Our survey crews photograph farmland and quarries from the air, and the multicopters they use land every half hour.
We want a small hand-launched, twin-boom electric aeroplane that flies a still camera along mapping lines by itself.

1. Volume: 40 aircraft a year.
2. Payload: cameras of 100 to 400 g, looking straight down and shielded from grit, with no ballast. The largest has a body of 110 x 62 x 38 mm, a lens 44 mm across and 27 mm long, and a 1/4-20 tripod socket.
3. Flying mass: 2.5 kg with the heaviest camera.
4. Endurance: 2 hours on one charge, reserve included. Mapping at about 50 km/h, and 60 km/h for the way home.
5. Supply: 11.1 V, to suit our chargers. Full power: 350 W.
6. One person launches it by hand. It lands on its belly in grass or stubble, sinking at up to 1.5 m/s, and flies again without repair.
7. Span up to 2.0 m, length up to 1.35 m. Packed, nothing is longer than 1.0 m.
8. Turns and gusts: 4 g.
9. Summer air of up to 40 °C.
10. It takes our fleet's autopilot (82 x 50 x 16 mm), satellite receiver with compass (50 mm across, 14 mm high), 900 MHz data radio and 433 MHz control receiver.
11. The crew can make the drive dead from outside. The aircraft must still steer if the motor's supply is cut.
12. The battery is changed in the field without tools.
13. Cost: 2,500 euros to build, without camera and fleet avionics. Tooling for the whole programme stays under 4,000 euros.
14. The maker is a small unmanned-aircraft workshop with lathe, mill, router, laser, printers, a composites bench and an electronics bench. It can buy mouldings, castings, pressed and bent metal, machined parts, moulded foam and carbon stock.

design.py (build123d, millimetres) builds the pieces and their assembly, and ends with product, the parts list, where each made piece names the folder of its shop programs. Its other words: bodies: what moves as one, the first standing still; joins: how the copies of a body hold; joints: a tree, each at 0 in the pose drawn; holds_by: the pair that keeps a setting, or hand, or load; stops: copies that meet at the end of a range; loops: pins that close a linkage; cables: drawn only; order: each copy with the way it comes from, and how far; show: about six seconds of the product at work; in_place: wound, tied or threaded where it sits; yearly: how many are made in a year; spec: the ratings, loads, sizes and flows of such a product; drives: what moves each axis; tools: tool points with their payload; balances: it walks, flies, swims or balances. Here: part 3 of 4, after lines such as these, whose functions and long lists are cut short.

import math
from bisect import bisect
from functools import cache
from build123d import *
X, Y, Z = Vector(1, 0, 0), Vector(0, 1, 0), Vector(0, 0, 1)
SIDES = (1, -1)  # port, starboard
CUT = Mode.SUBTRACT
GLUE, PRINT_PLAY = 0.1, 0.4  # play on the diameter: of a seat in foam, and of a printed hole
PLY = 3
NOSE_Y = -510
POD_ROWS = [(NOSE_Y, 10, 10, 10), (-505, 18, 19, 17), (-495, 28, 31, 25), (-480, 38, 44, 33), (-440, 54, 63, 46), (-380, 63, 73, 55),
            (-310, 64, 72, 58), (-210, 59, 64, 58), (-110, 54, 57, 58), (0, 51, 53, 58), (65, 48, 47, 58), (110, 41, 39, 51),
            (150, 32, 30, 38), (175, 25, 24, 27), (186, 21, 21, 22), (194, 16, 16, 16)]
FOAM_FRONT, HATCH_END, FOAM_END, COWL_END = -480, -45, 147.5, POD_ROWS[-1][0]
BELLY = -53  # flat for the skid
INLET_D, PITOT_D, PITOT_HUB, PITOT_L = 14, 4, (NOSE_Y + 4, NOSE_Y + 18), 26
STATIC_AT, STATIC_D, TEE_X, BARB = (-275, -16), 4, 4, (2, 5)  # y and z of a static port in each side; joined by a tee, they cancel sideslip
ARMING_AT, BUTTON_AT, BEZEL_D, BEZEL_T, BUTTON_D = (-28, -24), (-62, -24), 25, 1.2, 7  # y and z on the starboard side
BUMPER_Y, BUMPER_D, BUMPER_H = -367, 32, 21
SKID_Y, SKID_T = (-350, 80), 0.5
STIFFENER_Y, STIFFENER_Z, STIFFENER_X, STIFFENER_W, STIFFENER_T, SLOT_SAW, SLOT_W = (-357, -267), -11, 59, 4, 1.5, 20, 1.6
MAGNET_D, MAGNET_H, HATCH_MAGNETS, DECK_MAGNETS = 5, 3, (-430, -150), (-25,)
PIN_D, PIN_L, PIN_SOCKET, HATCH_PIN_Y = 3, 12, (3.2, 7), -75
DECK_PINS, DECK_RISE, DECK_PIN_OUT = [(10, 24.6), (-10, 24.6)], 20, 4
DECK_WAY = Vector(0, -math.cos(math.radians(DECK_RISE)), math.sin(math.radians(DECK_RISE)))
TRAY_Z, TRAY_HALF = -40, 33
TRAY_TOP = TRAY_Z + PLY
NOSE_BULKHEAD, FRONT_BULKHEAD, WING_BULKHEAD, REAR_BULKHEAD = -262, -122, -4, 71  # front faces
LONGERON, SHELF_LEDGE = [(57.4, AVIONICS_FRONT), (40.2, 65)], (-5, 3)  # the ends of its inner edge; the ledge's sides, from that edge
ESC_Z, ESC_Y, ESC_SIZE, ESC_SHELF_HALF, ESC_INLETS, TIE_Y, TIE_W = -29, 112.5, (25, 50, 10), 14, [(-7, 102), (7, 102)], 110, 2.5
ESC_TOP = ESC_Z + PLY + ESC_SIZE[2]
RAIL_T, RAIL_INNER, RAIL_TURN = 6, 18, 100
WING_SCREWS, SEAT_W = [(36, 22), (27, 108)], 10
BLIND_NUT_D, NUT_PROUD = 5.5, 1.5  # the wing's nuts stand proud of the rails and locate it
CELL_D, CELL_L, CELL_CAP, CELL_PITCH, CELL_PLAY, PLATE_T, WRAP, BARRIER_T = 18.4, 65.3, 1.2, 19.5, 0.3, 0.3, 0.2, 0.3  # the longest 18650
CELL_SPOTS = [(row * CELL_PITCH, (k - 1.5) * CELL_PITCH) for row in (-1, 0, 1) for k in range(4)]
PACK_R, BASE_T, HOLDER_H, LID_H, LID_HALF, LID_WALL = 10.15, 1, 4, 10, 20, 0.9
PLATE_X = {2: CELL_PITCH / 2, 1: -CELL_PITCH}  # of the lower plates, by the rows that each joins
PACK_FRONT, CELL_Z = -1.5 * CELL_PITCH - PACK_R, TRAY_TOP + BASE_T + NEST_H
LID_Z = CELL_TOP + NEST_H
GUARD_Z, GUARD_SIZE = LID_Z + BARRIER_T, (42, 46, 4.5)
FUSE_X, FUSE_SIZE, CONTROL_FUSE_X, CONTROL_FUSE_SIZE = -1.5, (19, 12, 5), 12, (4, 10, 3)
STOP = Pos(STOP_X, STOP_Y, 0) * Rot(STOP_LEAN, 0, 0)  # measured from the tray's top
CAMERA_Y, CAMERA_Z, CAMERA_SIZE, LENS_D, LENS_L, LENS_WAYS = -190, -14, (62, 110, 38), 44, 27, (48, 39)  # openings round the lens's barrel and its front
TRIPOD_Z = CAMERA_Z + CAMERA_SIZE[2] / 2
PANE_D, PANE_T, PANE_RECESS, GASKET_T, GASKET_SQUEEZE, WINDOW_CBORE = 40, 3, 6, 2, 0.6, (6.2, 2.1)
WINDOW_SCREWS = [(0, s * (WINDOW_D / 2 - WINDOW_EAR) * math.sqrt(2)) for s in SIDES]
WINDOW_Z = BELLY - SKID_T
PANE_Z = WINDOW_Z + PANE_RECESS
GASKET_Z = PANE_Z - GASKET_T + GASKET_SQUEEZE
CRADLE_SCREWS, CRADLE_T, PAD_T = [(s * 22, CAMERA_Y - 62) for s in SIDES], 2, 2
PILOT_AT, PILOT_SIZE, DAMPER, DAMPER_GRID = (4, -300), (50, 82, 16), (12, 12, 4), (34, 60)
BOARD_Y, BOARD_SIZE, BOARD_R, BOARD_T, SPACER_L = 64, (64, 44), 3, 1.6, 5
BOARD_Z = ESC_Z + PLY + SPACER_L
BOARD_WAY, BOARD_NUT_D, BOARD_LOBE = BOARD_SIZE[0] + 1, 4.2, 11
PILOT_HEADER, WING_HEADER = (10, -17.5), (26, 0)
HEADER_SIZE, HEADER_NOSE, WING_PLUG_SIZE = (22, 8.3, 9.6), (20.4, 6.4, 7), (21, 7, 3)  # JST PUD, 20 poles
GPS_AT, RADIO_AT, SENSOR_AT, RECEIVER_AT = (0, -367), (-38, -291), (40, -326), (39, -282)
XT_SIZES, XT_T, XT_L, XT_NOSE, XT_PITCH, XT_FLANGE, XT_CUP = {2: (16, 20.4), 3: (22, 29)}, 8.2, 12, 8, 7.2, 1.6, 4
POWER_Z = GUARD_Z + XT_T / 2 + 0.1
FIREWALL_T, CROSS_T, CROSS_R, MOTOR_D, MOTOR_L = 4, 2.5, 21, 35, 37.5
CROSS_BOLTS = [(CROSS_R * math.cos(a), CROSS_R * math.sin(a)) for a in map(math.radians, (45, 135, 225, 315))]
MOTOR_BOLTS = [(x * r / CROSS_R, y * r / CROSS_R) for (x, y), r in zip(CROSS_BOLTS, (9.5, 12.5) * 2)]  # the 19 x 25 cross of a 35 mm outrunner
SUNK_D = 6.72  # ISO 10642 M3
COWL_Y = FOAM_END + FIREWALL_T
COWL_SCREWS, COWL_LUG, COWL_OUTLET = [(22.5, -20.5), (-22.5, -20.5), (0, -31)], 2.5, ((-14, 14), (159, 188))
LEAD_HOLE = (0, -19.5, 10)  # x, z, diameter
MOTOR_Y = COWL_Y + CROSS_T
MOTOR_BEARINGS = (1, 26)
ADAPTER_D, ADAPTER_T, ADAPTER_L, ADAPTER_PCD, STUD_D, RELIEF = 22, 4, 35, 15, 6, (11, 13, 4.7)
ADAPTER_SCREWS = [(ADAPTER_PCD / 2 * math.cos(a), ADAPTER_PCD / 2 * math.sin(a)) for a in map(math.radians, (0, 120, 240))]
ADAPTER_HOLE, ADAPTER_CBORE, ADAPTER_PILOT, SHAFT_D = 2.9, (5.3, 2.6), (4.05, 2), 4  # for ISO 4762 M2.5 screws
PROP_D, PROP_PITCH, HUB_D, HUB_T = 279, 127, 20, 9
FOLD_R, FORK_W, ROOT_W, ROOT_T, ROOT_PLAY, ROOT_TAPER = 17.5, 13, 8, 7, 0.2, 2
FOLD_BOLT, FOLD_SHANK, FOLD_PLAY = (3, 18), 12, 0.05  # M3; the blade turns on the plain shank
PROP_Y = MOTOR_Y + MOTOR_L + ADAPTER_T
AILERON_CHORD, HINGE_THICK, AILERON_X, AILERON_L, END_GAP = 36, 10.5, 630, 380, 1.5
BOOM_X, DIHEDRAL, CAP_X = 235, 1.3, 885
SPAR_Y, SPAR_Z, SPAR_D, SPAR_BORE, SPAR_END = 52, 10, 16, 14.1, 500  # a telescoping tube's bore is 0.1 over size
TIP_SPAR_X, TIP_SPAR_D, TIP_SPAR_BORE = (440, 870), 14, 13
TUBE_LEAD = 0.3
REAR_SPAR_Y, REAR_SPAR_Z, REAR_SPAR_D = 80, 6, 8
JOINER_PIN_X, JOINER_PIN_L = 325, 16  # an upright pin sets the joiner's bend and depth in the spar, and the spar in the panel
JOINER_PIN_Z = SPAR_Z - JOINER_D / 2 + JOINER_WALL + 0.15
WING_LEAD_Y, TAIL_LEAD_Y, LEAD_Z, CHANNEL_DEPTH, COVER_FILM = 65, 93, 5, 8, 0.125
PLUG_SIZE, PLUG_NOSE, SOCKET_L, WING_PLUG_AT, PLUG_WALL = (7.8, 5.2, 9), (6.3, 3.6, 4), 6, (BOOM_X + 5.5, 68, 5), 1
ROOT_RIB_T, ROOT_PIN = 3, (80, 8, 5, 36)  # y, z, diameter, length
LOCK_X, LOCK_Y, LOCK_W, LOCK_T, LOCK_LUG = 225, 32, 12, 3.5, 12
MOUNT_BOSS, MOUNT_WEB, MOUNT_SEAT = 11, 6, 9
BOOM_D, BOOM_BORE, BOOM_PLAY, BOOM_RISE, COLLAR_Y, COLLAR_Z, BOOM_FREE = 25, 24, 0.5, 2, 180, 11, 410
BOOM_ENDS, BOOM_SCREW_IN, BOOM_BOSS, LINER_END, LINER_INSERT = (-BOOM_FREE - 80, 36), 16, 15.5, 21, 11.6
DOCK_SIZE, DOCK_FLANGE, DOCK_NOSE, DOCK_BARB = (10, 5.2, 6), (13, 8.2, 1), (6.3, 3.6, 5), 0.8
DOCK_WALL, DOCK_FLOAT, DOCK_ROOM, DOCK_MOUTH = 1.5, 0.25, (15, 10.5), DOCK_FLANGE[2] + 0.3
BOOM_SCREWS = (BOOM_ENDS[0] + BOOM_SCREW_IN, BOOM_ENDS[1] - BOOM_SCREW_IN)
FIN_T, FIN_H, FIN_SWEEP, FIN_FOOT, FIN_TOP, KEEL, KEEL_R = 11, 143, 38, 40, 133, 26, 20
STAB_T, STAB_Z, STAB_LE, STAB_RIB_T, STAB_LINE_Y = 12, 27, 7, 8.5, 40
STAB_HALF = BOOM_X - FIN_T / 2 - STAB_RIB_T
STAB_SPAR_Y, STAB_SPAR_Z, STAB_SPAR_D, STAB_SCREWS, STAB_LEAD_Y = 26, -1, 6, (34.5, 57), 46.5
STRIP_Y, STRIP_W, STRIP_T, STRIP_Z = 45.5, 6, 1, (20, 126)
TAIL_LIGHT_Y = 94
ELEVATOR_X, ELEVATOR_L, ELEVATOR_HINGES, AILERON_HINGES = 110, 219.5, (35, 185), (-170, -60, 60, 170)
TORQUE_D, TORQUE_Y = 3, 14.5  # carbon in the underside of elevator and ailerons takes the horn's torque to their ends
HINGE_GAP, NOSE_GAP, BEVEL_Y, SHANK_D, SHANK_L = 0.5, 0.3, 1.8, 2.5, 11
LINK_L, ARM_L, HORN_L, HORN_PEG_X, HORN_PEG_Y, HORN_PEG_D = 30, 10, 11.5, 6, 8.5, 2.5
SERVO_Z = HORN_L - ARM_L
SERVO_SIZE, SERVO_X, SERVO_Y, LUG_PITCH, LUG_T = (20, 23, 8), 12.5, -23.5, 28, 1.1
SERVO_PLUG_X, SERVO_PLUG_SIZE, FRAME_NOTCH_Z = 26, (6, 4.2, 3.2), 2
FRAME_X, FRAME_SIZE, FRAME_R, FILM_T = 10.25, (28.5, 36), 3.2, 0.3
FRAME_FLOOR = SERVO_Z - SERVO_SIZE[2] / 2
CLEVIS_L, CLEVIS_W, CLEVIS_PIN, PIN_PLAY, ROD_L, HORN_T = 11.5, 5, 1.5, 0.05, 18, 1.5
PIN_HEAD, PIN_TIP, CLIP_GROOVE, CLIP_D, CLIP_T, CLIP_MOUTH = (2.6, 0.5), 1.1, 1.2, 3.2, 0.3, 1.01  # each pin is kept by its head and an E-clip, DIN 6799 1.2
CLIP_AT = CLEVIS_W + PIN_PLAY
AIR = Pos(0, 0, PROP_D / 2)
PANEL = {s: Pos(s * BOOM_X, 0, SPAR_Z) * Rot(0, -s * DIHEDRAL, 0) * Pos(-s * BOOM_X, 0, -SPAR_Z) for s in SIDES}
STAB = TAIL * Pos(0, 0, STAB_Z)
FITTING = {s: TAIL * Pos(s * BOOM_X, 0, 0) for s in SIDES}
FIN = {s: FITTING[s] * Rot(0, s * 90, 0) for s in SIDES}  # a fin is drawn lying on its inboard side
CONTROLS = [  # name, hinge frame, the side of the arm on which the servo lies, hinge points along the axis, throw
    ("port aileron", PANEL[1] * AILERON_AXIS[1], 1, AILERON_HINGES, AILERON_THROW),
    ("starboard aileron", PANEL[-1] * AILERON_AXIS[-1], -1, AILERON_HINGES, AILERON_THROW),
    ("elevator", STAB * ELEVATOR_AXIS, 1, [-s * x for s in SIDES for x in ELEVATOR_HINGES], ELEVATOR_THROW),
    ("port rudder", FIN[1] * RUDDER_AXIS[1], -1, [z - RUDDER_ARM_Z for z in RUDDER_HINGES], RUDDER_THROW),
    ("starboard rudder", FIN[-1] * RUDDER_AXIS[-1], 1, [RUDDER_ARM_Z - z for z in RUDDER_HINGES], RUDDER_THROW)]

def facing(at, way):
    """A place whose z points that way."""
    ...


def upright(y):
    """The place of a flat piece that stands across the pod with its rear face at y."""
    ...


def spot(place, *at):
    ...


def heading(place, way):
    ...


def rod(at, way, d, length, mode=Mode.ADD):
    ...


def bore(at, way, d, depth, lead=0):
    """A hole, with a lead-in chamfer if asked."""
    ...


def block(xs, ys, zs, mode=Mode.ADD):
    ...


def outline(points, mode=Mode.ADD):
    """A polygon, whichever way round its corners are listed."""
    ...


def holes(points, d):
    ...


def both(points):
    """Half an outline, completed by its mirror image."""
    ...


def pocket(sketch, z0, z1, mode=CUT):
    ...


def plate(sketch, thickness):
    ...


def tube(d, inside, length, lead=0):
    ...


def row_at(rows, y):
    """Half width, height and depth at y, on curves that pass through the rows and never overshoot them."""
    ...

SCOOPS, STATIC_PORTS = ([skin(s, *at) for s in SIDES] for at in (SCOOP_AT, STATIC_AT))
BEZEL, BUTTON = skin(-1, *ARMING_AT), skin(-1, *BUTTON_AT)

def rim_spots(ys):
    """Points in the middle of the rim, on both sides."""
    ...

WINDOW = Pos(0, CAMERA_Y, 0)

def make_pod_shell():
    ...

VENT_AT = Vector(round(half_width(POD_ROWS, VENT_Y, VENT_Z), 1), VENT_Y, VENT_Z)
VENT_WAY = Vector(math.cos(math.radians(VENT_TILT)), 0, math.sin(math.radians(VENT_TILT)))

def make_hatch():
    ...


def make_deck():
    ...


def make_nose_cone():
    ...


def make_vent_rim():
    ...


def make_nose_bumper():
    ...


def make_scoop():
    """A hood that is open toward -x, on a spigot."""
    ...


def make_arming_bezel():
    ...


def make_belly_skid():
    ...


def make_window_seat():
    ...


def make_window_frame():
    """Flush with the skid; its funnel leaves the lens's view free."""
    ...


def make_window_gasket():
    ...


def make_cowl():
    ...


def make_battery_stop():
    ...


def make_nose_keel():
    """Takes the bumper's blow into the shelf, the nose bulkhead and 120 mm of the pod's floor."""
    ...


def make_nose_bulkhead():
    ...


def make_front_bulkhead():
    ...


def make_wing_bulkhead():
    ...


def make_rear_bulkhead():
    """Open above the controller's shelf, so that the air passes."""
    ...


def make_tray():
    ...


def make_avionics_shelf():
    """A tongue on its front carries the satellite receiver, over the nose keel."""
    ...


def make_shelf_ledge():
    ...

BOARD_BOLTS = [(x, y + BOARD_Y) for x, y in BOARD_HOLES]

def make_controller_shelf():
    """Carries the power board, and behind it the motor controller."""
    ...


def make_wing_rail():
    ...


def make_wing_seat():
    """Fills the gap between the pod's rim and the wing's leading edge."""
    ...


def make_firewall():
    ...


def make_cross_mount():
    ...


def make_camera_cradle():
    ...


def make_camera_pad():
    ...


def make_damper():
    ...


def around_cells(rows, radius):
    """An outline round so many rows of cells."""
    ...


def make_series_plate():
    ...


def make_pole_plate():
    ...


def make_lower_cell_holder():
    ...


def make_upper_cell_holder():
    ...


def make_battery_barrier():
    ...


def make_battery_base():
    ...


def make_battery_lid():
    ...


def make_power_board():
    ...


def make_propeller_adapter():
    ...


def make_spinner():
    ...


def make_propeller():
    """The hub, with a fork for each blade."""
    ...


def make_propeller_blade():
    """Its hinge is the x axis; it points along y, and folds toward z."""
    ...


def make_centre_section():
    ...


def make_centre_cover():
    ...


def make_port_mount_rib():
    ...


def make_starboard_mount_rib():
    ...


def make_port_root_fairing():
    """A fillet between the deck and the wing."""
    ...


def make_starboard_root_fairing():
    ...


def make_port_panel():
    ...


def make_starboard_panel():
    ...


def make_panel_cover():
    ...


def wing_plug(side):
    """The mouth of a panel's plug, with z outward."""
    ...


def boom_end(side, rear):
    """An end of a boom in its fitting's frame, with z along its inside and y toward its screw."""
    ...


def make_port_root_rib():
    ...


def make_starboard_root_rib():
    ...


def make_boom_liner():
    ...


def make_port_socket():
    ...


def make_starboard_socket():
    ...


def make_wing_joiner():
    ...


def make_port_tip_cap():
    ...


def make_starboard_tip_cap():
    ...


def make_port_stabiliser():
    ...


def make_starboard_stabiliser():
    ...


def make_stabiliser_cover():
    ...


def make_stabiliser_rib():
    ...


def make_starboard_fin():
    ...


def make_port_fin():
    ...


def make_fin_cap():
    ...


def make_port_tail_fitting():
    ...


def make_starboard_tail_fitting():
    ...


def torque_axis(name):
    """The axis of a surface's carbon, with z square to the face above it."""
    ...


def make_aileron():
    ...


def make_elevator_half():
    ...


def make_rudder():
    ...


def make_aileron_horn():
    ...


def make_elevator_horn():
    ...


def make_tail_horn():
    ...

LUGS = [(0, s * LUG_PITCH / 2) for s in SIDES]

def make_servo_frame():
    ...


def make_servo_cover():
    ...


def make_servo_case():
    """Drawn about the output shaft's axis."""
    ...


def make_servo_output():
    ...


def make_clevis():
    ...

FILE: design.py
def make_clevis_pin():
    """Its head bears on z = 0."""
    r, (head_d, head_t), groove = CLEVIS_PIN / 2, PIN_HEAD, CLIP_AT + CLIP_T + 0.04
    with BuildPart() as part:
        with BuildSketch(Plane.XZ):
            outline([(0, -head_t), (head_d / 2, -head_t), (head_d / 2, 0), (r, 0), (r, CLIP_AT), (CLIP_GROOVE / 2, CLIP_AT), (CLIP_GROOVE / 2, groove),
                     (r, groove), (r, groove + PIN_TIP - 0.2), (r - 0.2, groove + PIN_TIP), (0, groove + PIN_TIP)])
        revolve()
    return part.part


def make_clevis_clip():
    """Open toward -y."""
    with BuildSketch() as plan:
        Circle(CLIP_D / 2)
        Circle(CLIP_GROOVE / 2, mode=CUT)
        outline(both([(CLIP_MOUTH / 2, 0), (CLIP_MOUTH / 2, -CLIP_GROOVE / 2), (CLIP_D / 3, -CLIP_D / 2)]), CUT)
    return plate(plan.sketch, CLIP_T)

def hinge_shank(way):
    with BuildPart() as part:
        rod(way * 1.5, way, SHANK_D, SHANK_L - 3)
        with Locations(facing(way * (SHANK_L - 1.5), way)):
            Cone(SHANK_D / 2, 0.5, 1.5, align=(Align.CENTER, Align.CENTER, Align.MIN))
    return part.part


def make_hinge_fork():
    with BuildPart() as part:
        rod((-0.9, 0, 0), X, 1.7, 1.8)
        block((-0.9, 0.9), (-1.6, 0), (-0.6, 0.6))
        block((-0.4, 0.4), (-1, 1), (-1, 1), CUT)
        rod((-0.5, 0, 0), X, 0.7, 1)
        add(hinge_shank(-Y))
    return part.part


def make_hinge_tongue():
    with BuildPart() as part:
        rod((-0.35, 0, 0), X, 1.7, 0.7)
        block((-0.35, 0.35), (0, 1.6), (-0.6, 0.6))
        bore((-1, 0, 0), X, 0.74, 2)
        add(hinge_shank(Y))
    return part.part


def make_motor_stator():
    with BuildPart() as part:
        rod((0, 0, 0), Z, MOTOR_D - 2, 5)
        rod((0, 0, 0), Z, 12, 30)
        with BuildSketch(Plane.XY.offset(9)):  # twelve wound teeth
            Circle(7.5)
            with PolarLocations(10, 12):
                Rectangle(6, 3.4)
            with PolarLocations(13.2, 12):
                Rectangle(1.2, 5.6)
        extrude(amount=20)
        block((-5, 5), (15, -LEAD_HOLE[1] + 2), (0, 4))  # the three leads leave here
        bore((0, 0, 0), Z, 7, 30)
        bore((0, 0, 0), Z, 9, MOTOR_BEARINGS[0] + 4)
        bore((0, 0, MOTOR_BEARINGS[1]), Z, 9, 5)
        for x, y in MOTOR_BOLTS:
            bore((x, -y, 0), Z, 3, 5)
        for at in ((-11.5, 0), (11.5, 0), (0, -11.5)):  # air holes
            bore(at, Z, 7, 5)
    return part.part


def make_motor_rotor():
    r = MOTOR_D / 2
    with BuildPart() as part:
        with BuildSketch(Plane.XZ):
            outline([(r - 1.2, 6), (r, 6), (r, 31), (ADAPTER_D / 2 + 1, MOTOR_L), (0, MOTOR_L), (0, 30.1), (2.8, 30.1), (2.8, 32), (13, 32), (r - 1.2, 29.5)])
        revolve()
        with BuildSketch(Plane.XY.offset(9)):  # fourteen magnets
            with PolarLocations(15.45, 14):
                Rectangle(2.1, 5)
        extrude(amount=20)
        rod((0, 0, -1.5), Z, SHAFT_D, MOTOR_L + 3)
        rod((0, 0, 0.3), Z, 6, 0.6)  # circlip
        for x, y in ADAPTER_SCREWS:
            bore((x, y, MOTOR_L), -Z, 2.5, 5.5)
        with PolarLocations(13.5, 6, 30), Locations((0, 0, 34)):  # air holes
            Cylinder(2.2, 8, mode=CUT)
    return part.part


def make_motor_bearing():
    return tube(9, SHAFT_D + 0.04, 4)


def make_cell():
    with BuildPart() as part:
        rod((0, 0, 0), Z, CELL_D, CELL_L - CELL_CAP)
        chamfer(part.edges().filter_by(GeomType.CIRCLE), 0.4)
        rod((0, 0, 1), Z, 6.6, CELL_L - 1)
    return part.part


def make_battery_sleeve():
    with BuildPart() as part:
        pocket(around_cells(3, CELL_D / 2 + WRAP), HOLDER_H, CELL_L - HOLDER_H, Mode.ADD)
        pocket(around_cells(3, CELL_D / 2), 0, CELL_L)
    return part.part


def make_controller_tie():
    def loop(grow):
        with BuildSketch() as plan:
            outline(both([(ESC_SHELF_HALF + grow, ESC_Z - grow), (ESC_SHELF_HALF + grow, ESC_Z + PLY), (ESC_SIZE[0] / 2 + grow, ESC_TOP + grow)]))
        return plan.sketch

    with BuildPart() as part:
        pocket(loop(1), 0, TIE_W, Mode.ADD)
        pocket(loop(0), 0, TIE_W)
    return part.part


def case(w, length, h, radius=2):
    with BuildSketch() as plan:
        RectangleRounded(w, length, radius)
    return plate(plan.sketch, h)


def make_camera():
    w, length, h = CAMERA_SIZE
    with BuildPart() as part:
        add(case(w, length, h, 5))
        rod((0, 0, 0), -Z, LENS_D, LENS_L - 9)
        rod((0, 0, 0), -Z, LENS_D - 7, LENS_L)
        bore((0, 0, -LENS_L), Z, LENS_D - 16, 1.5, lead=1.2)
        block((-24, 24), (-48, 24), (h - 0.6, h), CUT)  # screen
        rod((-w / 2, 38, h / 2), -X, 10, 1.5)  # shutter button
        bore((w / 2, 0, TRIPOD_Z - CAMERA_Z), -X, 6.35, 7)  # 1/4-20 tripod socket
    return part.part


def make_autopilot():
    w, length, h = PILOT_SIZE
    with BuildPart() as part:
        add(case(w, length, h, 6))
        block((-21, 21), (length / 2 - 9, length / 2), (4, h - 3), CUT)  # servo rail
        with Locations(*((x, y, h) for x in (-13, 13) for y in (-30, -20, -10, 0, 10, 20))):
            Box(11, 4, 6, mode=CUT)  # keyed sockets
    return part.part


def keyed(width, height, corner):
    """A connector's nose, which goes in one way round."""
    with BuildSketch() as plan:
        Rectangle(width, height)
        chamfer(plan.vertices().group_by(Axis.X)[0], corner)
    return plan.sketch


def pole_xs(poles):
    return [(k - (poles - 1) / 2) * XT_PITCH for k in range(poles)]


def flange_socket(poles):
    """Its mouth lies on z = 0, its solder cups behind."""
    width, pitch = XT_SIZES[poles]
    with BuildPart() as part:
        with BuildSketch():
            SlotOverall(pitch + 6, XT_T + 0.8)
            holes([(s * pitch / 2, 0) for s in SIDES], 2.4)
        extrude(amount=-XT_FLANGE)
        add(case(width, XT_T, XT_L, 1).moved(Pos(0, 0, -XT_L)))
        pocket(keyed(width - 2.4, XT_T - 2.2, 1.5), -XT_NOSE, 0)
        for x in pole_xs(poles):
            rod((x, 0, -XT_L), -Z, 4.2, XT_CUP)
    return part.part


def push_plug(poles, length):
    width, tight = XT_SIZES[poles][0], 0.04
    with BuildPart() as part:
        add(case(width, XT_T, length, 1.5))
        pocket(keyed(width - 2.4 + tight, XT_T - 2.2 + tight, 1.5), -XT_NOSE, 0, Mode.ADD)
    return part.part


def make_arming_plug():
    with BuildPart() as part:
        add(push_plug(2, 14))
        for s in SIDES:
            for z in (5, 8, 11):
                bore((-XT_T, s * XT_T / 2, z), X, 1.6, 2 * XT_T)  # grip
    return part.part


def shroud(size, nose):
    """The half of a latched connector that takes the other's nose; its mouth lies on z = 0. The contacts are not drawn"""
    with BuildPart() as part:
        add(case(*size, 0.5))
        pocket(keyed(nose[0] + 0.1, nose[1] + 0.1, 1), 0, nose[2])
        block((-1.2, 1.2), (0, size[1]), (1.2, nose[2] - 0.4), CUT)  # the latch's window
    return part.part


def latched(size, nose):
    top = nose[1] / 2
    with BuildPart() as part:
        add(case(*size, 0.5).moved(Pos(0, 0, -size[2])))
        pocket(keyed(*nose[:2], 1), 0, nose[2], Mode.ADD)
        with BuildSketch(Plane.YZ):
            outline([(top, 1.3), (top + 0.45, 1.3), (top, nose[2] - 0.6)])
        extrude(amount=1, both=True)
    return part.part


def make_boom_plug():
    """The contacts are not drawn"""
    with BuildPart() as part:
        add(case(*PLUG_SIZE, 0.5))
        pocket(keyed(DOCK_NOSE[0] + 0.1, DOCK_NOSE[1] + 0.1, 1), 0, DOCK_NOSE[2])
        chamfer(part.faces().sort_by(Axis.Z)[0].inner_wires()[0].edges(), 0.3)
    return part.part


def make_boom_receptacle():
    """Its flange lies on z = 0, and two sprung ears catch behind the wall."""
    (width, height, length), flange, ear = DOCK_SIZE, DOCK_FLANGE[2], 0.6
    catch = -DOCK_WALL - 0.1
    with BuildPart() as part:
        pocket(keyed(*DOCK_NOSE[:2], 1), flange, flange + DOCK_NOSE[2], Mode.ADD)
        chamfer(part.edges().group_by(Axis.Z)[-1], 0.6)
        add(case(*DOCK_FLANGE, 1))
        add(case(width, height, length, 0.5).moved(Pos(0, 0, -length)))
        for s in SIDES:
            block((s * (width / 2 - ear - DOCK_BARB), s * width), (-1.5, 1.5), (0.8 - length, -0.8), CUT)
            with BuildSketch(Plane.XZ):
                outline((s * (width / 2 + out), z) for out, z in ((-ear, -length), (0, -length), (0, catch - 2), (DOCK_BARB, catch - 0.2), (DOCK_BARB, catch), (-ear, catch)))
            extrude(amount=1.1, both=True)
    return part.part


def make_grommet():
    d, lip = LEAD_HOLE[2], 1.2
    with BuildPart() as part:
        rod((0, 0, 0), Z, d, FIREWALL_T)
        for z in (-lip, FIREWALL_T):
            rod((0, 0, z), Z, d + 2 * lip, lip)
        bore((0, 0, -lip), Z, d - 3, FIREWALL_T + 2 * lip)
    return part.part


def make_motor_controller():
    w, length, h = ESC_SIZE
    with BuildPart() as part:
        add(case(w, length, h))
        with Locations(*((x, 14, h) for x in (-8, -4, 0, 4, 8))):
            Box(2, 18, 5, mode=CUT)  # heat sink
    return part.part


def make_satellite_receiver():
    with BuildPart() as part:
        rod((0, 0, 0), Z, 50, 14)
        fillet(part.edges().sort_by(Axis.Z)[-1], 5)
    return part.part


def make_data_radio():
    with BuildPart() as part:
        add(case(30, 57, 12))
        rod((9, 18, 12), Z, 8, 8)
        rod((9, 18, 12), Z, 6, 42)  # antenna
    return part.part


def make_airspeed_sensor():
    with BuildPart() as part:
        add(case(14, 20, 9, 1))
        for x in (-3, 3):
            rod((x, -10, 5), -Y, *BARB)
    return part.part


def make_pitot_probe():
    """Takes the total pressure in the mouth of the inlet; its collar seats on the hub."""
    collar = PITOT_HUB[1] - NOSE_Y - 1
    with BuildPart() as part:
        rod((0, 0, 0), Z, PITOT_D, collar)
        chamfer(part.edges().sort_by(Axis.Z)[0], 0.8)
        rod((0, 0, collar), Z, 7, PITOT_L - BARB[1] - collar)
        rod((0, 0, PITOT_L), -Z, *BARB)
        bore((0, 0, 0), Z, 1.2, PITOT_L)
    return part.part


STATIC_L = 9


def make_static_port():
    with BuildPart() as part:
        Cone(3.5, 2.5, 0.4, align=(Align.CENTER, Align.CENTER, Align.MIN))
        rod((0, 0, 0), -Z, STATIC_D, STATIC_L)
        rod((0, 0, -STATIC_L), -Z, *BARB)
        bore((0, 0, 1), -Z, 1, 20)
    return part.part


TEE_ARM = 6


def make_static_tee():
    with BuildPart() as part:
        rod((-TEE_ARM, 0, 0), X, 3, 2 * TEE_ARM)
        rod((0, 0, 0), -Y, 2.6, TEE_ARM)
        for way in (X, -X, -Y):
            rod(way * TEE_ARM, way, *BARB)
        bore(-X * 20, X, 1.2, 40)
        bore((0, 0, 0), -Y, 1, 20)
    return part.part


def make_arming_button():
    with BuildPart() as part:
        rod((0, 0, 0), Z, 12, 4)
        rod((0, 0, -9), Z, BUTTON_D, 15)
    return part.part


def make_control_receiver():
    with BuildPart() as part:
        add(case(7, 45, 19, 1))
        rod((1.5, 21, 11), Y, 1.5, 165)  # antenna
    return part.part


def make_light():
    with BuildPart() as part:
        rod((0, 0, 0), Z, 3, 5.16)
        fillet(part.edges().sort_by(Axis.Z)[-1], 1.4)
        rod((0, 0, 0), Z, 3.8, 1)
        block((-1.5, 1.5), (-0.25, 0.25), (-4, 0))
    return part.part


def make_panel_spar():
    """Drawn along x from the aircraft's middle; the joiner's pin passes its upper wall."""
    with BuildPart() as part:
        add(tube(SPAR_D, SPAR_BORE, SPAR_END - BOOM_X - 1, TUBE_LEAD).moved(facing((BOOM_X + 1, 0, 0), X)))
        bore((JOINER_PIN_X, 0, 0), Z, PIN_D + GLUE, SPAR_D)
    return part.part


def make_boom():
    """Each end has a hole on both sides, so that one tube fits port and starboard."""
    with BuildPart() as part:
        rod((0, BOOM_ENDS[0], 0), Y, BOOM_D, BOOM_ENDS[1] - BOOM_ENDS[0])
        bore((0, BOOM_ENDS[0], 0), Y, BOOM_BORE, BOOM_ENDS[1] - BOOM_ENDS[0])
        for y, way in zip(BOOM_SCREWS, (Z, X)):
            bore(Y * y - way * BOOM_D, way, 3.2, 2 * BOOM_D)
    return part.part


def blind_nut(length, d=4, barrel=BLIND_NUT_D, flange=11):
    with BuildPart() as part:
        rod((0, 0, 0), -Z, flange, 1)
        rod((0, 0, 0), Z, barrel, length)
        bore((0, 0, -1), Z, d, length + 1)
    return part.part


def make_insert():
    with BuildPart() as part:
        rod((0, 0, 0), -Z, 4, 4)
        bore((0, 0, 0), -Z, 3, 4)
    return part.part


def make_pushrod():
    with BuildPart() as part:
        rod((0, 0, 0), -Z, 2, ROD_L)
    return part.part


def screw(d, length, head_d, head_h, key, head="cap", point=0.0):
    """A screw with its head on z = 0 and its shank toward -z."""
    r, rim = d / 2, head_d / 2
    tip = [(0, -length), (0.2, -length), (r, point - length)] if point else [(0, -length), (r - 0.12 * d, -length), (r, 0.12 * d - length)]
    crown = {"cap": [(r, 0), (rim, 0), (rim, 0.9 * head_h), (rim - 0.1 * head_h, head_h), (0, head_h)],
             "button": [(r, 0), (rim, 0), (rim, 0.2 * head_h), (0.8 * rim, 0.65 * head_h), (0.45 * rim, head_h), (0, head_h)],
             "pan": [(r, 0), (rim, 0), (rim, 0.55 * head_h), (0.66 * rim, head_h), (0, head_h)],
             "sunk": [(r, r - rim), (rim, 0), (0, 0)]}[head]
    with BuildPart() as part:
        with BuildSketch(Plane.XZ):
            outline(tip + crown)
        revolve()
        with BuildSketch(Plane.XY.offset(crown[-1][1])):
            if head == "pan":
                Rectangle(key, 0.3 * key)
                Rectangle(0.3 * key, key)
            else:
                RegularPolygon(key / 2, 6, major_radius=False)
        extrude(amount=-0.55 * head_h, mode=CUT)
    return part.part


def nut(d, flats, height, collar=0.0):
    with BuildPart() as part:
        with BuildSketch():
            RegularPolygon(flats / 2, 6, major_radius=False)
        extrude(amount=height)
        rod((0, 0, 0), Z, 0.92 * flats, height + collar)
        bore((0, 0, 0), Z, d, height + collar)
    return part.part


def pin(d, length, lead=0.2):
    with BuildPart() as part:
        rod((0, 0, 0), Z, d, length)
        chamfer(part.edges().filter_by(GeomType.CIRCLE), min(0.1 * d, lead))
    return part.part


def flipped(side, thickness):
    """A flat piece serves the starboard side turned over."""
    return Location() if side > 0 else Pos(0, 0, thickness) * Rot(0, 180, 0)


AFT = Rot(-90, 0, 0)  # z along the propeller's axis
FOLDS = {name: AIR * Pos(0, PROP_Y, 0) * AFT * Rot(0, 0, turn) * Pos(0, FOLD_R, HUB_T / 2) for name, turn in (("lower blade", 0), ("upper blade", 180))}
OVER = Rot(180, 0, 0)
LINKS = [(AIR * frame, side) for _, frame, side, _, _ in CONTROLS]
HINGES = [AIR * frame * Pos(x, 0, 0) for _, frame, _, xs, _ in CONTROLS for x in xs]
CLEVISES = [frame * Pos(0, y, HORN_L) * Rot(0, 0, turn) for frame, _ in LINKS for y, turn in ((-LINK_L, 0), (0, 180))]
CLEVIS_PINS = [frame * Plane((-side * CLEVIS_W / 2, y, HORN_L), x_dir=Y * side, z_dir=X * side).location for frame, side in LINKS for y in (-LINK_L, 0)]  # on the fins, heads uppermost
DOCKS = [FITTING[s] * boom_end(s, rear) for s in SIDES for rear in (False, True)]
LINERS = [AIR * place for place in DOCKS]
BOOM_LOCKS = [place * Pos(0, 0, BOOM_SCREW_IN) * AFT for place in LINERS]  # z outward from the boom's axis
PANEL_LOCKS = [AIR * PANEL[s] * Pos(s * LOCK_X, LOCK_Y, 0) * OVER for s in SIDES]
WINDOW_LOCKS = [AIR * WINDOW * Pos(x, y, WINDOW_Z + WINDOW_CBORE[1]) * OVER for x, y in WINDOW_SCREWS]
WING_BOLTS = [(s * x, y) for s in SIDES for x, y in WING_SCREWS]
PLUGS = [PANEL[s] * wing_plug(s) for s in SIDES]  # z from the mouth into the plug
LONGERONS = [Plane((s * ((LONGERON[0][0] + LONGERON[1][0]) / 2 + STIFFENER_W / 2), (LONGERON[0][1] + LONGERON[1][1]) / 2, -RAIL_T - STIFFENER_T),
                   x_dir=(LONGERON[1][1] - LONGERON[0][1], s * (LONGERON[0][0] - LONGERON[1][0]), 0), z_dir=Z).location for s in SIDES]
MAGNETS = rim_spots(HATCH_MAGNETS + DECK_MAGNETS)
DAMPERS = [(PILOT_AT[0] + s * DAMPER_GRID[0] / 2, PILOT_AT[1] + t * DAMPER_GRID[1] / 2) for s in SIDES for t in SIDES]
PACK = AIR * Pos(0, 0, CELL_Z)
PLATE_LAYERS = [PACK * Pos(0, 0, -PLATE_T), PACK * Pos(0, 0, CELL_L) * Rot(0, 0, 180)]
POWER = Plane((0, PACK_FRONT - XT_FLANGE, POWER_Z), x_dir=X, z_dir=-Y).location  # the mouths of the two flanged sockets
ARMING = BEZEL * Pos(0, 0, BEZEL_T + XT_FLANGE)
BOARD_TOP = BOARD_Z + BOARD_T
HEADER = Pos(WING_HEADER[0], WING_HEADER[1] + BOARD_Y, BOARD_TOP + HEADER_SIZE[2]) * Rot(0, 0, -90) * OVER
TORQUE_AXES = [frame * torque_axis(name) for (frame, _), name in zip(LINKS, ("aileron", "aileron", "elevator half"))]
TORQUE_TUBE_L, TORQUE_ROD_L = AILERON_L - 2, 2 * ELEVATOR_X + ELEVATOR_L - 1.5
RIB_PLUG = STAB * Pos(-STAB_HALF - STAB_RIB_T / 2, STAB_LEAD_Y, -(SERVO_PLUG_SIZE[2] + PRINT_PLAY) / 2)

if __name__ == "__main__":
    rail, series_plate, pole_plate, cell, magnet = make_wing_rail(), make_series_plate(), make_pole_plate(), make_cell(), pin(MAGNET_D, MAGNET_H)
    wing_nut, tray_nut, m3_nut, insert, pushrod, light = blind_nut(RAIL_T + NUT_PROUD), blind_nut(PLY), nut(3, 5.5, 2.4, 1.6), make_insert(), make_pushrod(), make_light()
    servo_case, servo_output, servo_frame, servo_cover = make_servo_case(), make_servo_output(), make_servo_frame(), make_servo_cover()
    fork, tongue, clevis, aileron, rudder, elevator = make_hinge_fork(), make_hinge_tongue(), make_clevis(), make_aileron(), make_rudder(), make_elevator_half()
    m2_nut, liner, scoop, static_port, panel_spar = nut(2, 4, 1.6), make_boom_liner(), make_scoop(), make_static_port(), make_panel_spar()
    harness_plug, harness_socket = shroud(PLUG_SIZE, PLUG_NOSE), latched((*PLUG_SIZE[:2], SOCKET_L), PLUG_NOSE)
    boom_plug, receptacle, clevis_pin, clevis_clip = make_boom_plug(), make_boom_receptacle(), make_clevis_pin(), make_clevis_clip()
    assembly = Compound(children=[
        AIR * make_pod_shell(),  # Pod shell-1
        AIR * make_hatch(),  # Hatch-1
        AIR * make_deck(),  # Deck-1
        AIR * make_nose_cone(),  # Nose cone-1
        AIR * facing(VENT_AT, VENT_WAY) * make_vent_rim(),  # Vent rim-1
        AIR * Pos(0, BUMPER_Y, BELLY) * make_nose_bumper(),  # Nose bumper-1
        *[AIR * place * scoop for place in SCOOPS],  # Scoop
        AIR * Pos(0, 0, BELLY - SKID_T) * make_belly_skid(),  # Belly skid-1
        *[AIR * Pos(s * (STIFFENER_X + STIFFENER_W / 2), sum(STIFFENER_Y) / 2, STIFFENER_Z - STIFFENER_T / 2) * case(STIFFENER_W, STIFFENER_Y[1] - STIFFENER_Y[0], STIFFENER_T, 0.2) for s in SIDES],  # Pod stiffener
        *[AIR * place * case(STIFFENER_W, LONGERON[1][1] - LONGERON[0][1], STIFFENER_T, 0.2) for place in LONGERONS],  # Longeron
        *[AIR * Pos(x, y, z) * magnet for z in (-MAGNET_H, 0) for x, y in MAGNETS],  # Magnet
        *[AIR * Pos(x, y, -PIN_L / 2) * pin(PIN_D, PIN_L) for x, y in rim_spots([HATCH_PIN_Y])],  # Hatch pin
        *[AIR * facing(Vector(x, FOAM_END, z) - DECK_WAY * DECK_PIN_OUT, DECK_WAY) * pin(PIN_D, PIN_L) for x, z in DECK_PINS],  # Deck pin
        AIR * Pos(0, 0, TRAY_Z) * make_tray(),  # Tray-1
        AIR * upright(NOSE_BULKHEAD + PLY) * make_nose_bulkhead(),  # Nose bulkhead-1
        AIR * upright(FRONT_BULKHEAD + PLY) * make_front_bulkhead(),  # Front bulkhead-1
        AIR * upright(WING_BULKHEAD + PLY) * make_wing_bulkhead(),  # Wing bulkhead-1
        AIR * upright(REAR_BULKHEAD + PLY) * make_rear_bulkhead(),  # Rear bulkhead-1
        AIR * Plane.YZ.offset(-PLY / 2).location * make_nose_keel(),  # Nose keel-1
        AIR * Pos(0, 0, -PLY) * make_avionics_shelf(),  # Avionics shelf-1
        *[AIR * Pos(0, 0, -RAIL_T) * flipped(s, PLY) * make_shelf_ledge() for s in SIDES],  # Shelf ledge
        AIR * Pos(0, 0, ESC_Z) * make_controller_shelf(),  # Controller shelf-1
        *[AIR * Pos(0, 0, -RAIL_T) * flipped(s, RAIL_T) * rail for s in SIDES],  # Wing rail
        *[AIR * Pos(s * (row_at(POD_ROWS, 0)[0] - 0.5 - SEAT_W / 2), 0, 0) * make_wing_seat() for s in SIDES],  # Wing seat
        *[AIR * Pos(x, y, -RAIL_T) * wing_nut for x, y in WING_BOLTS],  # Blind nut
        *[AIR * Pos(x, y, TRAY_Z) * tray_nut for x, y in CRADLE_SCREWS],  # Tray nut
        *[AIR * Pos(x, y, MOUNT_SEAT) * screw(4, 16, 7, 4, 3) for x, y in WING_BOLTS],  # Wing screw
        AIR * WINDOW * make_window_seat(),  # Window seat-1
        AIR * WINDOW * Pos(0, 0, PANE_Z) * pin(PANE_D, PANE_T),  # Camera window-1
        AIR * WINDOW * Pos(0, 0, GASKET_Z) * make_window_gasket(),  # Window gasket-1
        AIR * WINDOW * make_window_frame(),  # Window frame-1
        *[place * screw(3, 6, 5.7, 1.65, 2, "button") for place in WINDOW_LOCKS],  # Window screw
        AIR * make_camera_cradle(),  # Camera cradle-1
        AIR * Pos(0, CAMERA_Y, CAMERA_Z - PAD_T) * make_camera_pad(),  # Camera pad-1
        AIR * Pos(0, CAMERA_Y, CAMERA_Z) * make_camera(),  # Camera-1
        AIR * facing((CAMERA_SIZE[0] / 2 + 3, CAMERA_Y, TRIPOD_Z), X) * screw(6.35, 8, 12, 4, 4),  # Tripod screw-1
        *[AIR * Pos(x, y, TRAY_TOP + 5) * screw(4, 10, 7, 4, 3) for x, y in CRADLE_SCREWS],  # Cradle screw
        *[PACK * Pos(x, y, 0) * flipped(1 if x else -1, CELL_L) * cell for x, y in CELL_SPOTS],  # Cell
        PACK * make_lower_cell_holder(),  # Lower cell holder-1
        PACK * Pos(0, 0, CELL_L - HOLDER_H) * make_upper_cell_holder(),  # Upper cell holder-1
        PACK * make_battery_sleeve(),  # Battery sleeve-1
        *[layer * Pos(PLATE_X[2], 0, 0) * series_plate for layer in PLATE_LAYERS],  # Series plate
        *[layer * Pos(PLATE_X[1], 0, 0) * pole_plate for layer in PLATE_LAYERS],  # Pole plate
        AIR * Pos(0, 0, TRAY_TOP) * make_battery_base(),  # Battery base-1
        AIR * Pos(0, 0, LID_Z) * make_battery_barrier(),  # Battery barrier-1
        AIR * Pos(0, 0, GUARD_Z) * case(*GUARD_SIZE),  # Protection board-1
        AIR * Pos(FUSE_X, (GUARD_SIZE[1] + FUSE_SIZE[1]) / 2, GUARD_Z) * case(*FUSE_SIZE, 1),  # Fuse-1
        AIR * Pos(CONTROL_FUSE_X, (GUARD_SIZE[1] + CONTROL_FUSE_SIZE[1]) / 2, GUARD_Z) * case(*CONTROL_FUSE_SIZE, 0.5),  # Control fuse-1
        AIR * Pos(0, 0, LID_Z) * make_battery_lid(),  # Battery lid-1
        AIR * Pos(0, 0, TRAY_TOP) * STOP * upright(PLY / 2) * make_battery_stop(),  # Battery stop-1
        AIR * POWER * flange_socket(3),  # Power socket-1
        AIR * POWER * push_plug(3, XT_NOSE),  # Power plug-1
        AIR * BEZEL * make_arming_bezel(),  # Arming bezel-1
        AIR * ARMING * flange_socket(2),  # Arming socket-1
        AIR * ARMING * make_arming_plug(),  # Arming plug-1
        *[AIR * place * Pos(s * XT_SIZES[poles][1] / 2, 0, 0) * screw(2.2, 6.5, 4.2, 1.83, 2.2, "pan", 1.76) for place, poles in ((POWER, 3), (ARMING, 2)) for s in SIDES],  # Socket screw
        AIR * Pos(0, BOARD_Y, BOARD_Z) * make_power_board(),  # Power board-1
        AIR * HEADER * shroud(HEADER_SIZE, HEADER_NOSE),  # Wing header-1
        AIR * HEADER * latched(WING_PLUG_SIZE, HEADER_NOSE),  # Wing plug-1
        *[AIR * Pos(x, y, ESC_Z + PLY) * tube(6, 3.2, SPACER_L) for x, y in BOARD_BOLTS],  # Board spacer
        *[AIR * Pos(x, y, BOARD_TOP) * screw(3, 12, 5.7, 1.65, 2, "button") for x, y in BOARD_BOLTS],  # Board screw
        *[AIR * Pos(x, y, ESC_Z) * blind_nut(PLY, 3, BOARD_NUT_D, 9) for x, y in BOARD_BOLTS],  # Board nut
        *[AIR * Pos(x, y, 0) * make_damper() for x, y in DAMPERS],  # Damper
        AIR * Pos(*PILOT_AT, DAMPER[2]) * make_autopilot(),  # Autopilot-1
        AIR * Pos(*RECEIVER_AT, 0) * make_control_receiver(),  # Control receiver-1
        AIR * Pos(*GPS_AT, 0) * make_satellite_receiver(),  # Satellite receiver-1
        AIR * Pos(*RADIO_AT, 0) * make_data_radio(),  # Data radio-1
        AIR * Pos(*SENSOR_AT, 0) * make_airspeed_sensor(),  # Airspeed sensor-1
        AIR * Pos(0, NOSE_Y + 1, 0) * AFT * make_pitot_probe(),  # Pitot probe-1
        *[AIR * place * static_port for place in STATIC_PORTS],  # Static port
        AIR * Pos(TEE_X, *STATIC_AT) * make_static_tee(),  # Static tee-1
        AIR * BUTTON * make_arming_button(),  # Arming button-1
        AIR * Pos(0, ESC_Y, ESC_Z + PLY) * make_motor_controller(),  # Motor controller-1
        AIR * upright(TIE_Y + TIE_W / 2) * make_controller_tie(),  # Controller tie-1
        AIR * upright(COWL_Y) * make_firewall(),  # Firewall-1
        AIR * upright(COWL_Y) * Pos(*LEAD_HOLE[:2]) * make_grommet(),  # Grommet-1
        AIR * upright(MOTOR_Y) * make_cross_mount(),  # Cross mount-1
        *[AIR * facing((x, COWL_Y, z), -Y) * screw(3, 6, SUNK_D, 1.86, 2, "sunk") for x, z in MOTOR_BOLTS],  # Motor screw
        *[AIR * facing((x, MOTOR_Y, z), Y) * screw(3, 12, 5.5, 3, 2.5) for x, z in CROSS_BOLTS],  # Mount screw
        *[AIR * facing((x, FOAM_END, z), -Y) * m3_nut for x, z in CROSS_BOLTS],  # Mount nut
        AIR * Pos(0, MOTOR_Y, 0) * AFT * make_motor_stator(),  # Motor stator-1
        AIR * Pos(0, MOTOR_Y, 0) * AFT * make_motor_rotor(),  # Motor rotor-1
        *[AIR * Pos(0, MOTOR_Y + y, 0) * AFT * make_motor_bearing() for y in MOTOR_BEARINGS],  # Motor bearing
        AIR * Pos(0, MOTOR_Y + MOTOR_L, 0) * AFT * make_propeller_adapter(),  # Propeller adapter-1
        *[AIR * Pos(0, PROP_Y - ADAPTER_CBORE[1], 0) * AFT * Pos(x, y) * screw(2.5, 6, 4.5, 2.5, 2) for x, y in ADAPTER_SCREWS],  # Adapter screw
        AIR * Pos(0, PROP_Y, 0) * AFT * make_propeller(),  # Propeller-1

        *[place * make_propeller_blade() for place in FOLDS.values()],  # Propeller blade
        *[place * facing(X * FORK_W / 2, X) * screw(*FOLD_BOLT, 5.7, 1.65, 2, "button") for place in FOLDS.values()],  # Blade bolt
        *[place * facing(-X * FORK_W / 2, -X) * m3_nut for place in FOLDS.values()],  # Blade nut
        AIR * Pos(0, PROP_Y + HUB_T, 0) * AFT * tube(12, 6.4, 1.6),  # Propeller washer-1
        AIR * Pos(0, PROP_Y + HUB_T + 1.6, 0) * AFT * nut(6, 10, 5.2, 1.8),  # Propeller nut-1
        AIR * Pos(0, PROP_Y + HUB_T, 0) * AFT * make_spinner(),  # Spinner-1
        AIR * make_cowl(),  # Cowl-1
        *[AIR * facing((x, COWL_Y + COWL_LUG, z), Y) * screw(2, 8, 3.8, 1.66, 2, "pan", 1.6) for x, z in COWL_SCREWS],  # Cowl screw
        AIR * make_centre_section(),  # Centre section-1
        AIR * facing((1 - BOOM_X, SPAR_Y, SPAR_Z), X) * tube(SPAR_D, SPAR_BORE, 2 * BOOM_X - 2, TUBE_LEAD),  # Centre spar-1
        AIR * facing((2 - BOOM_X, REAR_SPAR_Y, REAR_SPAR_Z), X) * tube(REAR_SPAR_D, REAR_SPAR_D - 2, 2 * BOOM_X - 4, TUBE_LEAD),  # Rear spar-1
        AIR * make_port_mount_rib(),  # Port mount rib-1
        AIR * make_starboard_mount_rib(),  # Starboard mount rib-1
        *[AIR * Pos(0, 0, -COVER_FILM) * flipped(s, COVER_FILM) * make_centre_cover() for s in SIDES],  # Centre cover
        *[AIR * place * harness_socket for place in PLUGS],  # Harness socket
        *[AIR * place * harness_plug for place in PLUGS],  # Harness plug
        AIR * make_port_root_fairing(),  # Port root fairing-1
        AIR * make_starboard_root_fairing(),  # Starboard root fairing-1
        AIR * make_port_socket(),  # Port socket-1
        AIR * make_starboard_socket(),  # Starboard socket-1
        AIR * PANEL[1] * make_port_panel(),  # Port panel-1
        AIR * PANEL[-1] * make_starboard_panel(),  # Starboard panel-1
        AIR * PANEL[1] * make_port_root_rib(),  # Port root rib-1
        AIR * PANEL[-1] * make_starboard_root_rib(),  # Starboard root rib-1
        AIR * PANEL[1] * make_port_tip_cap(),  # Port tip cap-1
        AIR * PANEL[-1] * make_starboard_tip_cap(),  # Starboard tip cap-1
        *[AIR * PANEL[s] * Pos(0, SPAR_Y, SPAR_Z) * Rot(0, 0, 90 - s * 90) * panel_spar for s in SIDES],  # Panel spar
        *[AIR * PANEL[s] * facing((s * TIP_SPAR_X[0], SPAR_Y, SPAR_Z), X * s) * tube(TIP_SPAR_D, TIP_SPAR_BORE, TIP_SPAR_X[1] - TIP_SPAR_X[0], TUBE_LEAD / 2) for s in SIDES],  # Tip spar
        *[AIR * Pos(s * BOOM_X, SPAR_Y, SPAR_Z) * Rot(0, 0, 90 - s * 90) * make_wing_joiner() for s in SIDES],  # Wing joiner
        *[AIR * PANEL[s] * Pos(s * JOINER_PIN_X, SPAR_Y, JOINER_PIN_Z) * pin(PIN_D, JOINER_PIN_L, 0.3) for s in SIDES],  # Joiner pin
        *[AIR * PANEL[s] * facing((s * (BOOM_X + 3), *ROOT_PIN[:2]), X * s) * pin(*ROOT_PIN[2:]) for s in SIDES],  # Root pin
        *[AIR * PANEL[s] * Pos(0, 0, -COVER_FILM) * flipped(s, COVER_FILM) * make_panel_cover() for s in SIDES],  # Panel cover
        *[place * screw(3, 8, 5.7, 1.65, 2, "button") for place in PANEL_LOCKS],  # Panel screw
        *[place * insert for place in [*(lock * Pos(0, 0, -LOCK_T) for lock in PANEL_LOCKS), *(lock * Pos(0, 0, LINER_INSERT) for lock in BOOM_LOCKS)]],  # Insert
        *[AIR * WINDOW * Pos(x, y, GASKET_Z) * OVER * insert for x, y in WINDOW_SCREWS],  # Insert
        AIR * PANEL[1] * facing((CAP_X + 8, WING_LEAD_Y, LEAD_Z - 0.5), X) * light,  # Port light-1
        AIR * PANEL[-1] * facing((-CAP_X - 8, WING_LEAD_Y, LEAD_Z - 0.5), -X) * light,  # Starboard light-1
        AIR * FITTING[1] * facing((0, TAIL_LIGHT_Y, 0), Y) * light,  # Tail light-1
        *[AIR * FITTING[s] * make_boom() for s in SIDES],  # Boom
        *[place * liner for place in LINERS],  # Boom liner
        *[place * Pos(0, 0, DOCK_MOUTH) * boom_plug for place in LINERS],  # Boom plug
        *[place * receptacle for place in LINERS],  # Boom receptacle
        *[place * Pos(0, 0, BOOM_BOSS) * screw(3, 8, 5.7, 1.65, 2, "button") for place in BOOM_LOCKS],  # Boom screw
        AIR * FITTING[1] * make_port_tail_fitting(),  # Port tail fitting-1
        AIR * FITTING[-1] * make_starboard_tail_fitting(),  # Starboard tail fitting-1
        AIR * FIN[1] * make_port_fin(),  # Port fin-1
        AIR * FIN[-1] * make_starboard_fin(),  # Starboard fin-1
        *[AIR * FITTING[s] * Rot(0, -90, 0) * make_fin_cap() for s in SIDES],  # Fin cap
        *[AIR * FIN[s] * Pos(-s * sum(STRIP_Z) / 2, STRIP_Y, FIN_T / 2 - STRIP_T) * case(STRIP_Z[1] - STRIP_Z[0], STRIP_W, STRIP_T, 0.2) for s in SIDES],  # Fin strip
        AIR * STAB * make_port_stabiliser(),  # Port stabiliser-1
        AIR * STAB * make_starboard_stabiliser(),  # Starboard stabiliser-1
        AIR * STAB * facing((-STAB_HALF - 6, STAB_SPAR_Y, STAB_SPAR_Z), X) * tube(STAB_SPAR_D, STAB_SPAR_D - 2, 2 * STAB_HALF + 12),  # Stabiliser spar-1
        *[AIR * STAB * Pos(s * STAB_HALF, 0, 0) * flipped(s, 0) * make_stabiliser_rib() for s in SIDES],  # Stabiliser rib
        *[AIR * STAB * Pos(0, 0, -STAB_T / 2 - COVER_FILM) * flipped(s, COVER_FILM) * make_stabiliser_cover() for s in SIDES],  # Stabiliser cover
        *[AIR * FITTING[s] * facing((s * (FIN_T / 2 - 2.7), y, STAB_Z), X * s) * screw(2.9, 16, 5.5, 2.41, 3, "pan", 2.32) for s in SIDES for y in STAB_SCREWS],  # Stabiliser screw
        *[frame * aileron for frame, _ in LINKS[:2]],  # Aileron
        *[LINKS[2][0] * Pos(-s * ELEVATOR_X, 0, 0) * elevator for s in SIDES],  # Elevator half
        *[axis * facing(-X * TORQUE_TUBE_L / 2, X) * tube(TORQUE_D, TORQUE_D - 1, TORQUE_TUBE_L) for axis in TORQUE_AXES[:2]],  # Aileron tube
        TORQUE_AXES[2] * facing(-X * TORQUE_ROD_L / 2, X) * pin(TORQUE_D, TORQUE_ROD_L),  # Elevator rod-1
        *[frame * flipped(-side, 0) * rudder for frame, side in LINKS[3:]],  # Rudder
        *[frame * make_aileron_horn() for frame, _ in LINKS[:2]],  # Aileron horn
        LINKS[2][0] * make_elevator_horn(),  # Elevator horn-1
        *[frame * make_tail_horn() for frame, _ in LINKS[3:]],  # Tail horn
        *[place * fork for place in HINGES],  # Hinge fork
        *[place * tongue for place in HINGES],  # Hinge tongue
        *[frame * Pos(side * FRAME_X, SERVO_Y, FRAME_FLOOR) * servo_frame for frame, side in LINKS],  # Servo frame
        *[frame * Pos(0, -LINK_L, SERVO_Z) * flipped(side, 0) * servo_case for frame, side in LINKS],  # Servo case
        *[frame * Pos(0, -LINK_L, SERVO_Z) * Rot(0, 0, 90 - side * 90) * servo_output for frame, side in LINKS],  # Servo output
        *[frame * Pos(side * FRAME_X, SERVO_Y + y, SERVO_Z + LUG_T / 2) * screw(1.7, 4.5, 3.2, 1.41, 1.7, "pan", 1.36) for frame, side in LINKS for _, y in LUGS],  # Servo screw
        *[frame * Pos(side * SERVO_PLUG_X, SERVO_Y, FRAME_FLOOR + FRAME_NOTCH_Z) * case(*SERVO_PLUG_SIZE, 0.3) for frame, side in LINKS],  # Servo plug
        AIR * RIB_PLUG * case(*SERVO_PLUG_SIZE, 0.3),  # Stabiliser plug-1
        *[frame * Pos(side * FRAME_X, SERVO_Y, FRAME_FLOOR + SERVO_SIZE[2]) * flipped(side, FILM_T) * servo_cover for frame, side in LINKS],  # Servo cover
        *[frame * facing((0, (ROD_L - LINK_L) / 2, HORN_L), Y) * pushrod for frame, _ in LINKS],  # Pushrod
        *[place * clevis for place in CLEVISES],  # Clevis
        *[place * facing((0, CLEVIS_L, 0), Y) * m2_nut for place in CLEVISES],  # Clevis nut
        *[place * clevis_pin for place in CLEVIS_PINS],  # Clevis pin
        *[place * Pos(0, 0, CLIP_AT + 0.02) * clevis_clip for place in CLEVIS_PINS],  # Clevis clip
    ])


# ======== The product

def copies(name, *numbers):
    return [f"{name}-{n}" for n in numbers]


def every(name, count):
    return copies(name, *range(1, count + 1))


def made(material, finish, *names):
    return {name: {"folder": name.lower().replace(" ", "_"), "material": material, "finish": finish} for name in names}


def handed(*names):
    return [f"{hand} {name}" for name in names for hand in HAND.values()]


def bought(name, finish, grams, **more):
    return {"bought": name, "finish": finish, "grams": round(grams, 2), **more}


def carbon(name, d, inside, length):
    return bought(f"carbon fibre {name}", BLACK, math.pi / 4 * (d * d - inside * inside) * length * 0.00155, material="carbon fibre")


def thread(d, pitch, start, end, male=False):
    return {"male": male, "d": d, "pitch": pitch, "from": list(start), "to": list(end)}


def put(what, way=None, travel=30, place=Location()):
    return {"put": [what] if isinstance(what, str) else what, **({"from": list(heading(place, way)), "travel": travel} if way else {})}


def group(name, *steps):
    return {"group": name, "steps": list(steps)}


def joined(how, to, *others):
    return [[other, to, how] for other in others]


def lead(d, finish, *corners):
    """A cable along straight runs, with bends of over three diameters' radius."""
    corners = [spot(AIR, *corner) for corner in corners]
    ways = [(b - a).normalized() for a, b in zip(corners, corners[1:])]
    through = [(corners[0], ways[0])]
    for at, before, after in zip(corners[1:], ways, ways[1:]):
        reach = max(3.3 * d * math.tan(math.radians(before.get_angle(after) / 2)), d)
        through += [(at - before * reach, before), (at + after * reach, after)]
    return {"d": d, "finish": finish, "through": [["airframe", list(at), list(way)] for at, way in [*through, (corners[-1], ways[-1])]]}


HAND = {1: "Port", -1: "Starboard"}
BLACK, WOOD, DARK = "#1b1c20 plastic", "plywood", "dark grey plastic"
MOTOR = "brushless outrunner motor 3536, 950 rpm/V, 11.1 V 350 W, with two ball bearings"
PROPELLER = "folding pusher propeller 11 x 5 inch: aluminium hub, two fibre-reinforced nylon blades, shanked M3 hinge bolts with lock nuts"
SERVO = "thin wing servo 23 x 20 x 8, metal gears 300:1, ball bearing, potentiometer, 6 V 0.35 N m"
HINGE = "pinned nylon hinge point 2.5 mm"
LATCHED = "of a keyed, latched wire-to-wire connector, six poles, pitch 2, 3 A"
BLIND_MATE = "of a keyed blind-mate connector without a latch, six poles, pitch 2, 3 A"
ON_SHELF = ["Satellite receiver-1", "Data radio-1", "Control receiver-1", "Airspeed sensor-1", *every("Damper", 4)]
MOTOR_UNIT = ["Motor stator-1", "Motor rotor-1", *every("Motor bearing", 2)]
PROPELLER_HUB = ["Propeller-1", *every("Blade bolt", 2), *every("Blade nut", 2)]
# For each control: the moving surface, its horn, the piece that holds the servo, and for each hinge point its number and the two pieces it joins.
MOVING = [["Aileron-1"], ["Aileron-2"], every("Elevator half", 2), ["Rudder-1"], ["Rudder-2"]]
HORNS = [*every("Aileron horn", 2), "Elevator horn-1", *every("Tail horn", 2)]
CARBON_IN = [["Aileron tube-1"], ["Aileron tube-2"], ["Elevator rod-1"], [], []]
HOSTS = ["Port panel-1", "Starboard panel-1", "Starboard stabiliser-1", "Port fin-1", "Starboard fin-1"]
POINTS = [[(n, HOSTS[0], "Aileron-1") for n in (1, 2, 3, 4)], [(n, HOSTS[1], "Aileron-2") for n in (5, 6, 7, 8)],
          [(n, "Port stabiliser-1", "Elevator half-1") for n in (9, 10)] + [(n, HOSTS[2], "Elevator half-2") for n in (11, 12)],
          [(n, HOSTS[3], "Rudder-1") for n in (13, 14)], [(n, HOSTS[4], "Rudder-2") for n in (15, 16)]]


def control_bodies(k):
    name, n = CONTROLS[k][0], k + 1
    return {name: [*MOVING[k], *CARBON_IN[k], HORNS[k], *(f"Hinge tongue-{p[0]}" for p in POINTS[k])], f"{name} arm": [f"Servo output-{n}"],
            f"{name} rod": [f"Pushrod-{n}", *(copy for kind in ("Clevis", "Clevis nut", "Clevis pin", "Clevis clip") for copy in copies(kind, 2 * n - 1, 2 * n))]}


def control_joints(k):
    (name, *_, throw), frame = CONTROLS[k], LINKS[k][0]
    hinge = {"type": "hinge", "axis": list(heading(frame, X))}
    return [{"name": name, "on": "airframe", "moves": name, "at": list(spot(frame, 0, 0, 0)), "range": [-throw, throw], **hinge},
            {"name": f"{name} servo", "on": "airframe", "moves": f"{name} arm", "at": list(spot(frame, 0, -LINK_L, SERVO_Z)), **hinge},
            {"name": f"{name} clevis", "on": f"{name} arm", "moves": f"{name} rod", "at": list(spot(frame, 0, -LINK_L, HORN_L)), **hinge}]


def control_joins(k):
    n = k + 1
    return [*joined("glue", HORNS[k], *MOVING[k], *CARBON_IN[k]), *([inlay, half, "glue"] for inlay in CARBON_IN[k] for half in MOVING[k]),
            *joined("glue", f"Servo frame-{n}", HOSTS[k], f"Servo cover-{n}", f"Servo plug-{n}"),
            *(join for p, fixed, moving in POINTS[k] for join in ([f"Hinge fork-{p}", fixed, "glue"], [f"Hinge tongue-{p}", moving, "glue"])),
            *([f"Clevis clip-{c}", f"Clevis pin-{c}", "snap"] for c in (2 * n - 1, 2 * n))]


def control_steps(k):
    name, (frame, side), n = CONTROLS[k][0], LINKS[k], k + 1
    return [*(put([f"Hinge fork-{p}", f"Hinge tongue-{p}"], Y, 15, frame) for p, *_ in POINTS[k]),
            group(name, put(MOVING[k][0]), *(put(half, X, 10, frame) for half in MOVING[k][1:]), *(put(inlay, Z, 10, TORQUE_AXES[k]) for inlay in CARBON_IN[k]), put(HORNS[k], Z, 10, frame)),
            put(f"@{name}", Y, 45, frame),
            group(f"{name} servo", put(f"Servo frame-{n}"), put(f"Servo plug-{n}", Z, 10, frame), put([f"Servo case-{n}", f"Servo output-{n}"], Z, 12, frame), put(copies("Servo screw", 2 * n - 1, 2 * n), Z, 10, frame)),
            put(f"@{name} servo", Z, 12, frame), put(f"Servo cover-{n}", Z, 12, frame),
            group(f"{name} rod", put(f"Pushrod-{n}"), *(put(f"{kind}-{c}", way, 9, frame) for c, way in ((2 * n - 1, -Y), (2 * n, Y)) for kind in ("Clevis nut", "Clevis"))),
            put(f"@{name} rod", Z, 10, frame),
            put(copies("Clevis pin", 2 * n - 1, 2 * n), -X * side, 8, frame), put(copies("Clevis clip", 2 * n - 1, 2 * n), Z, 5, frame)]
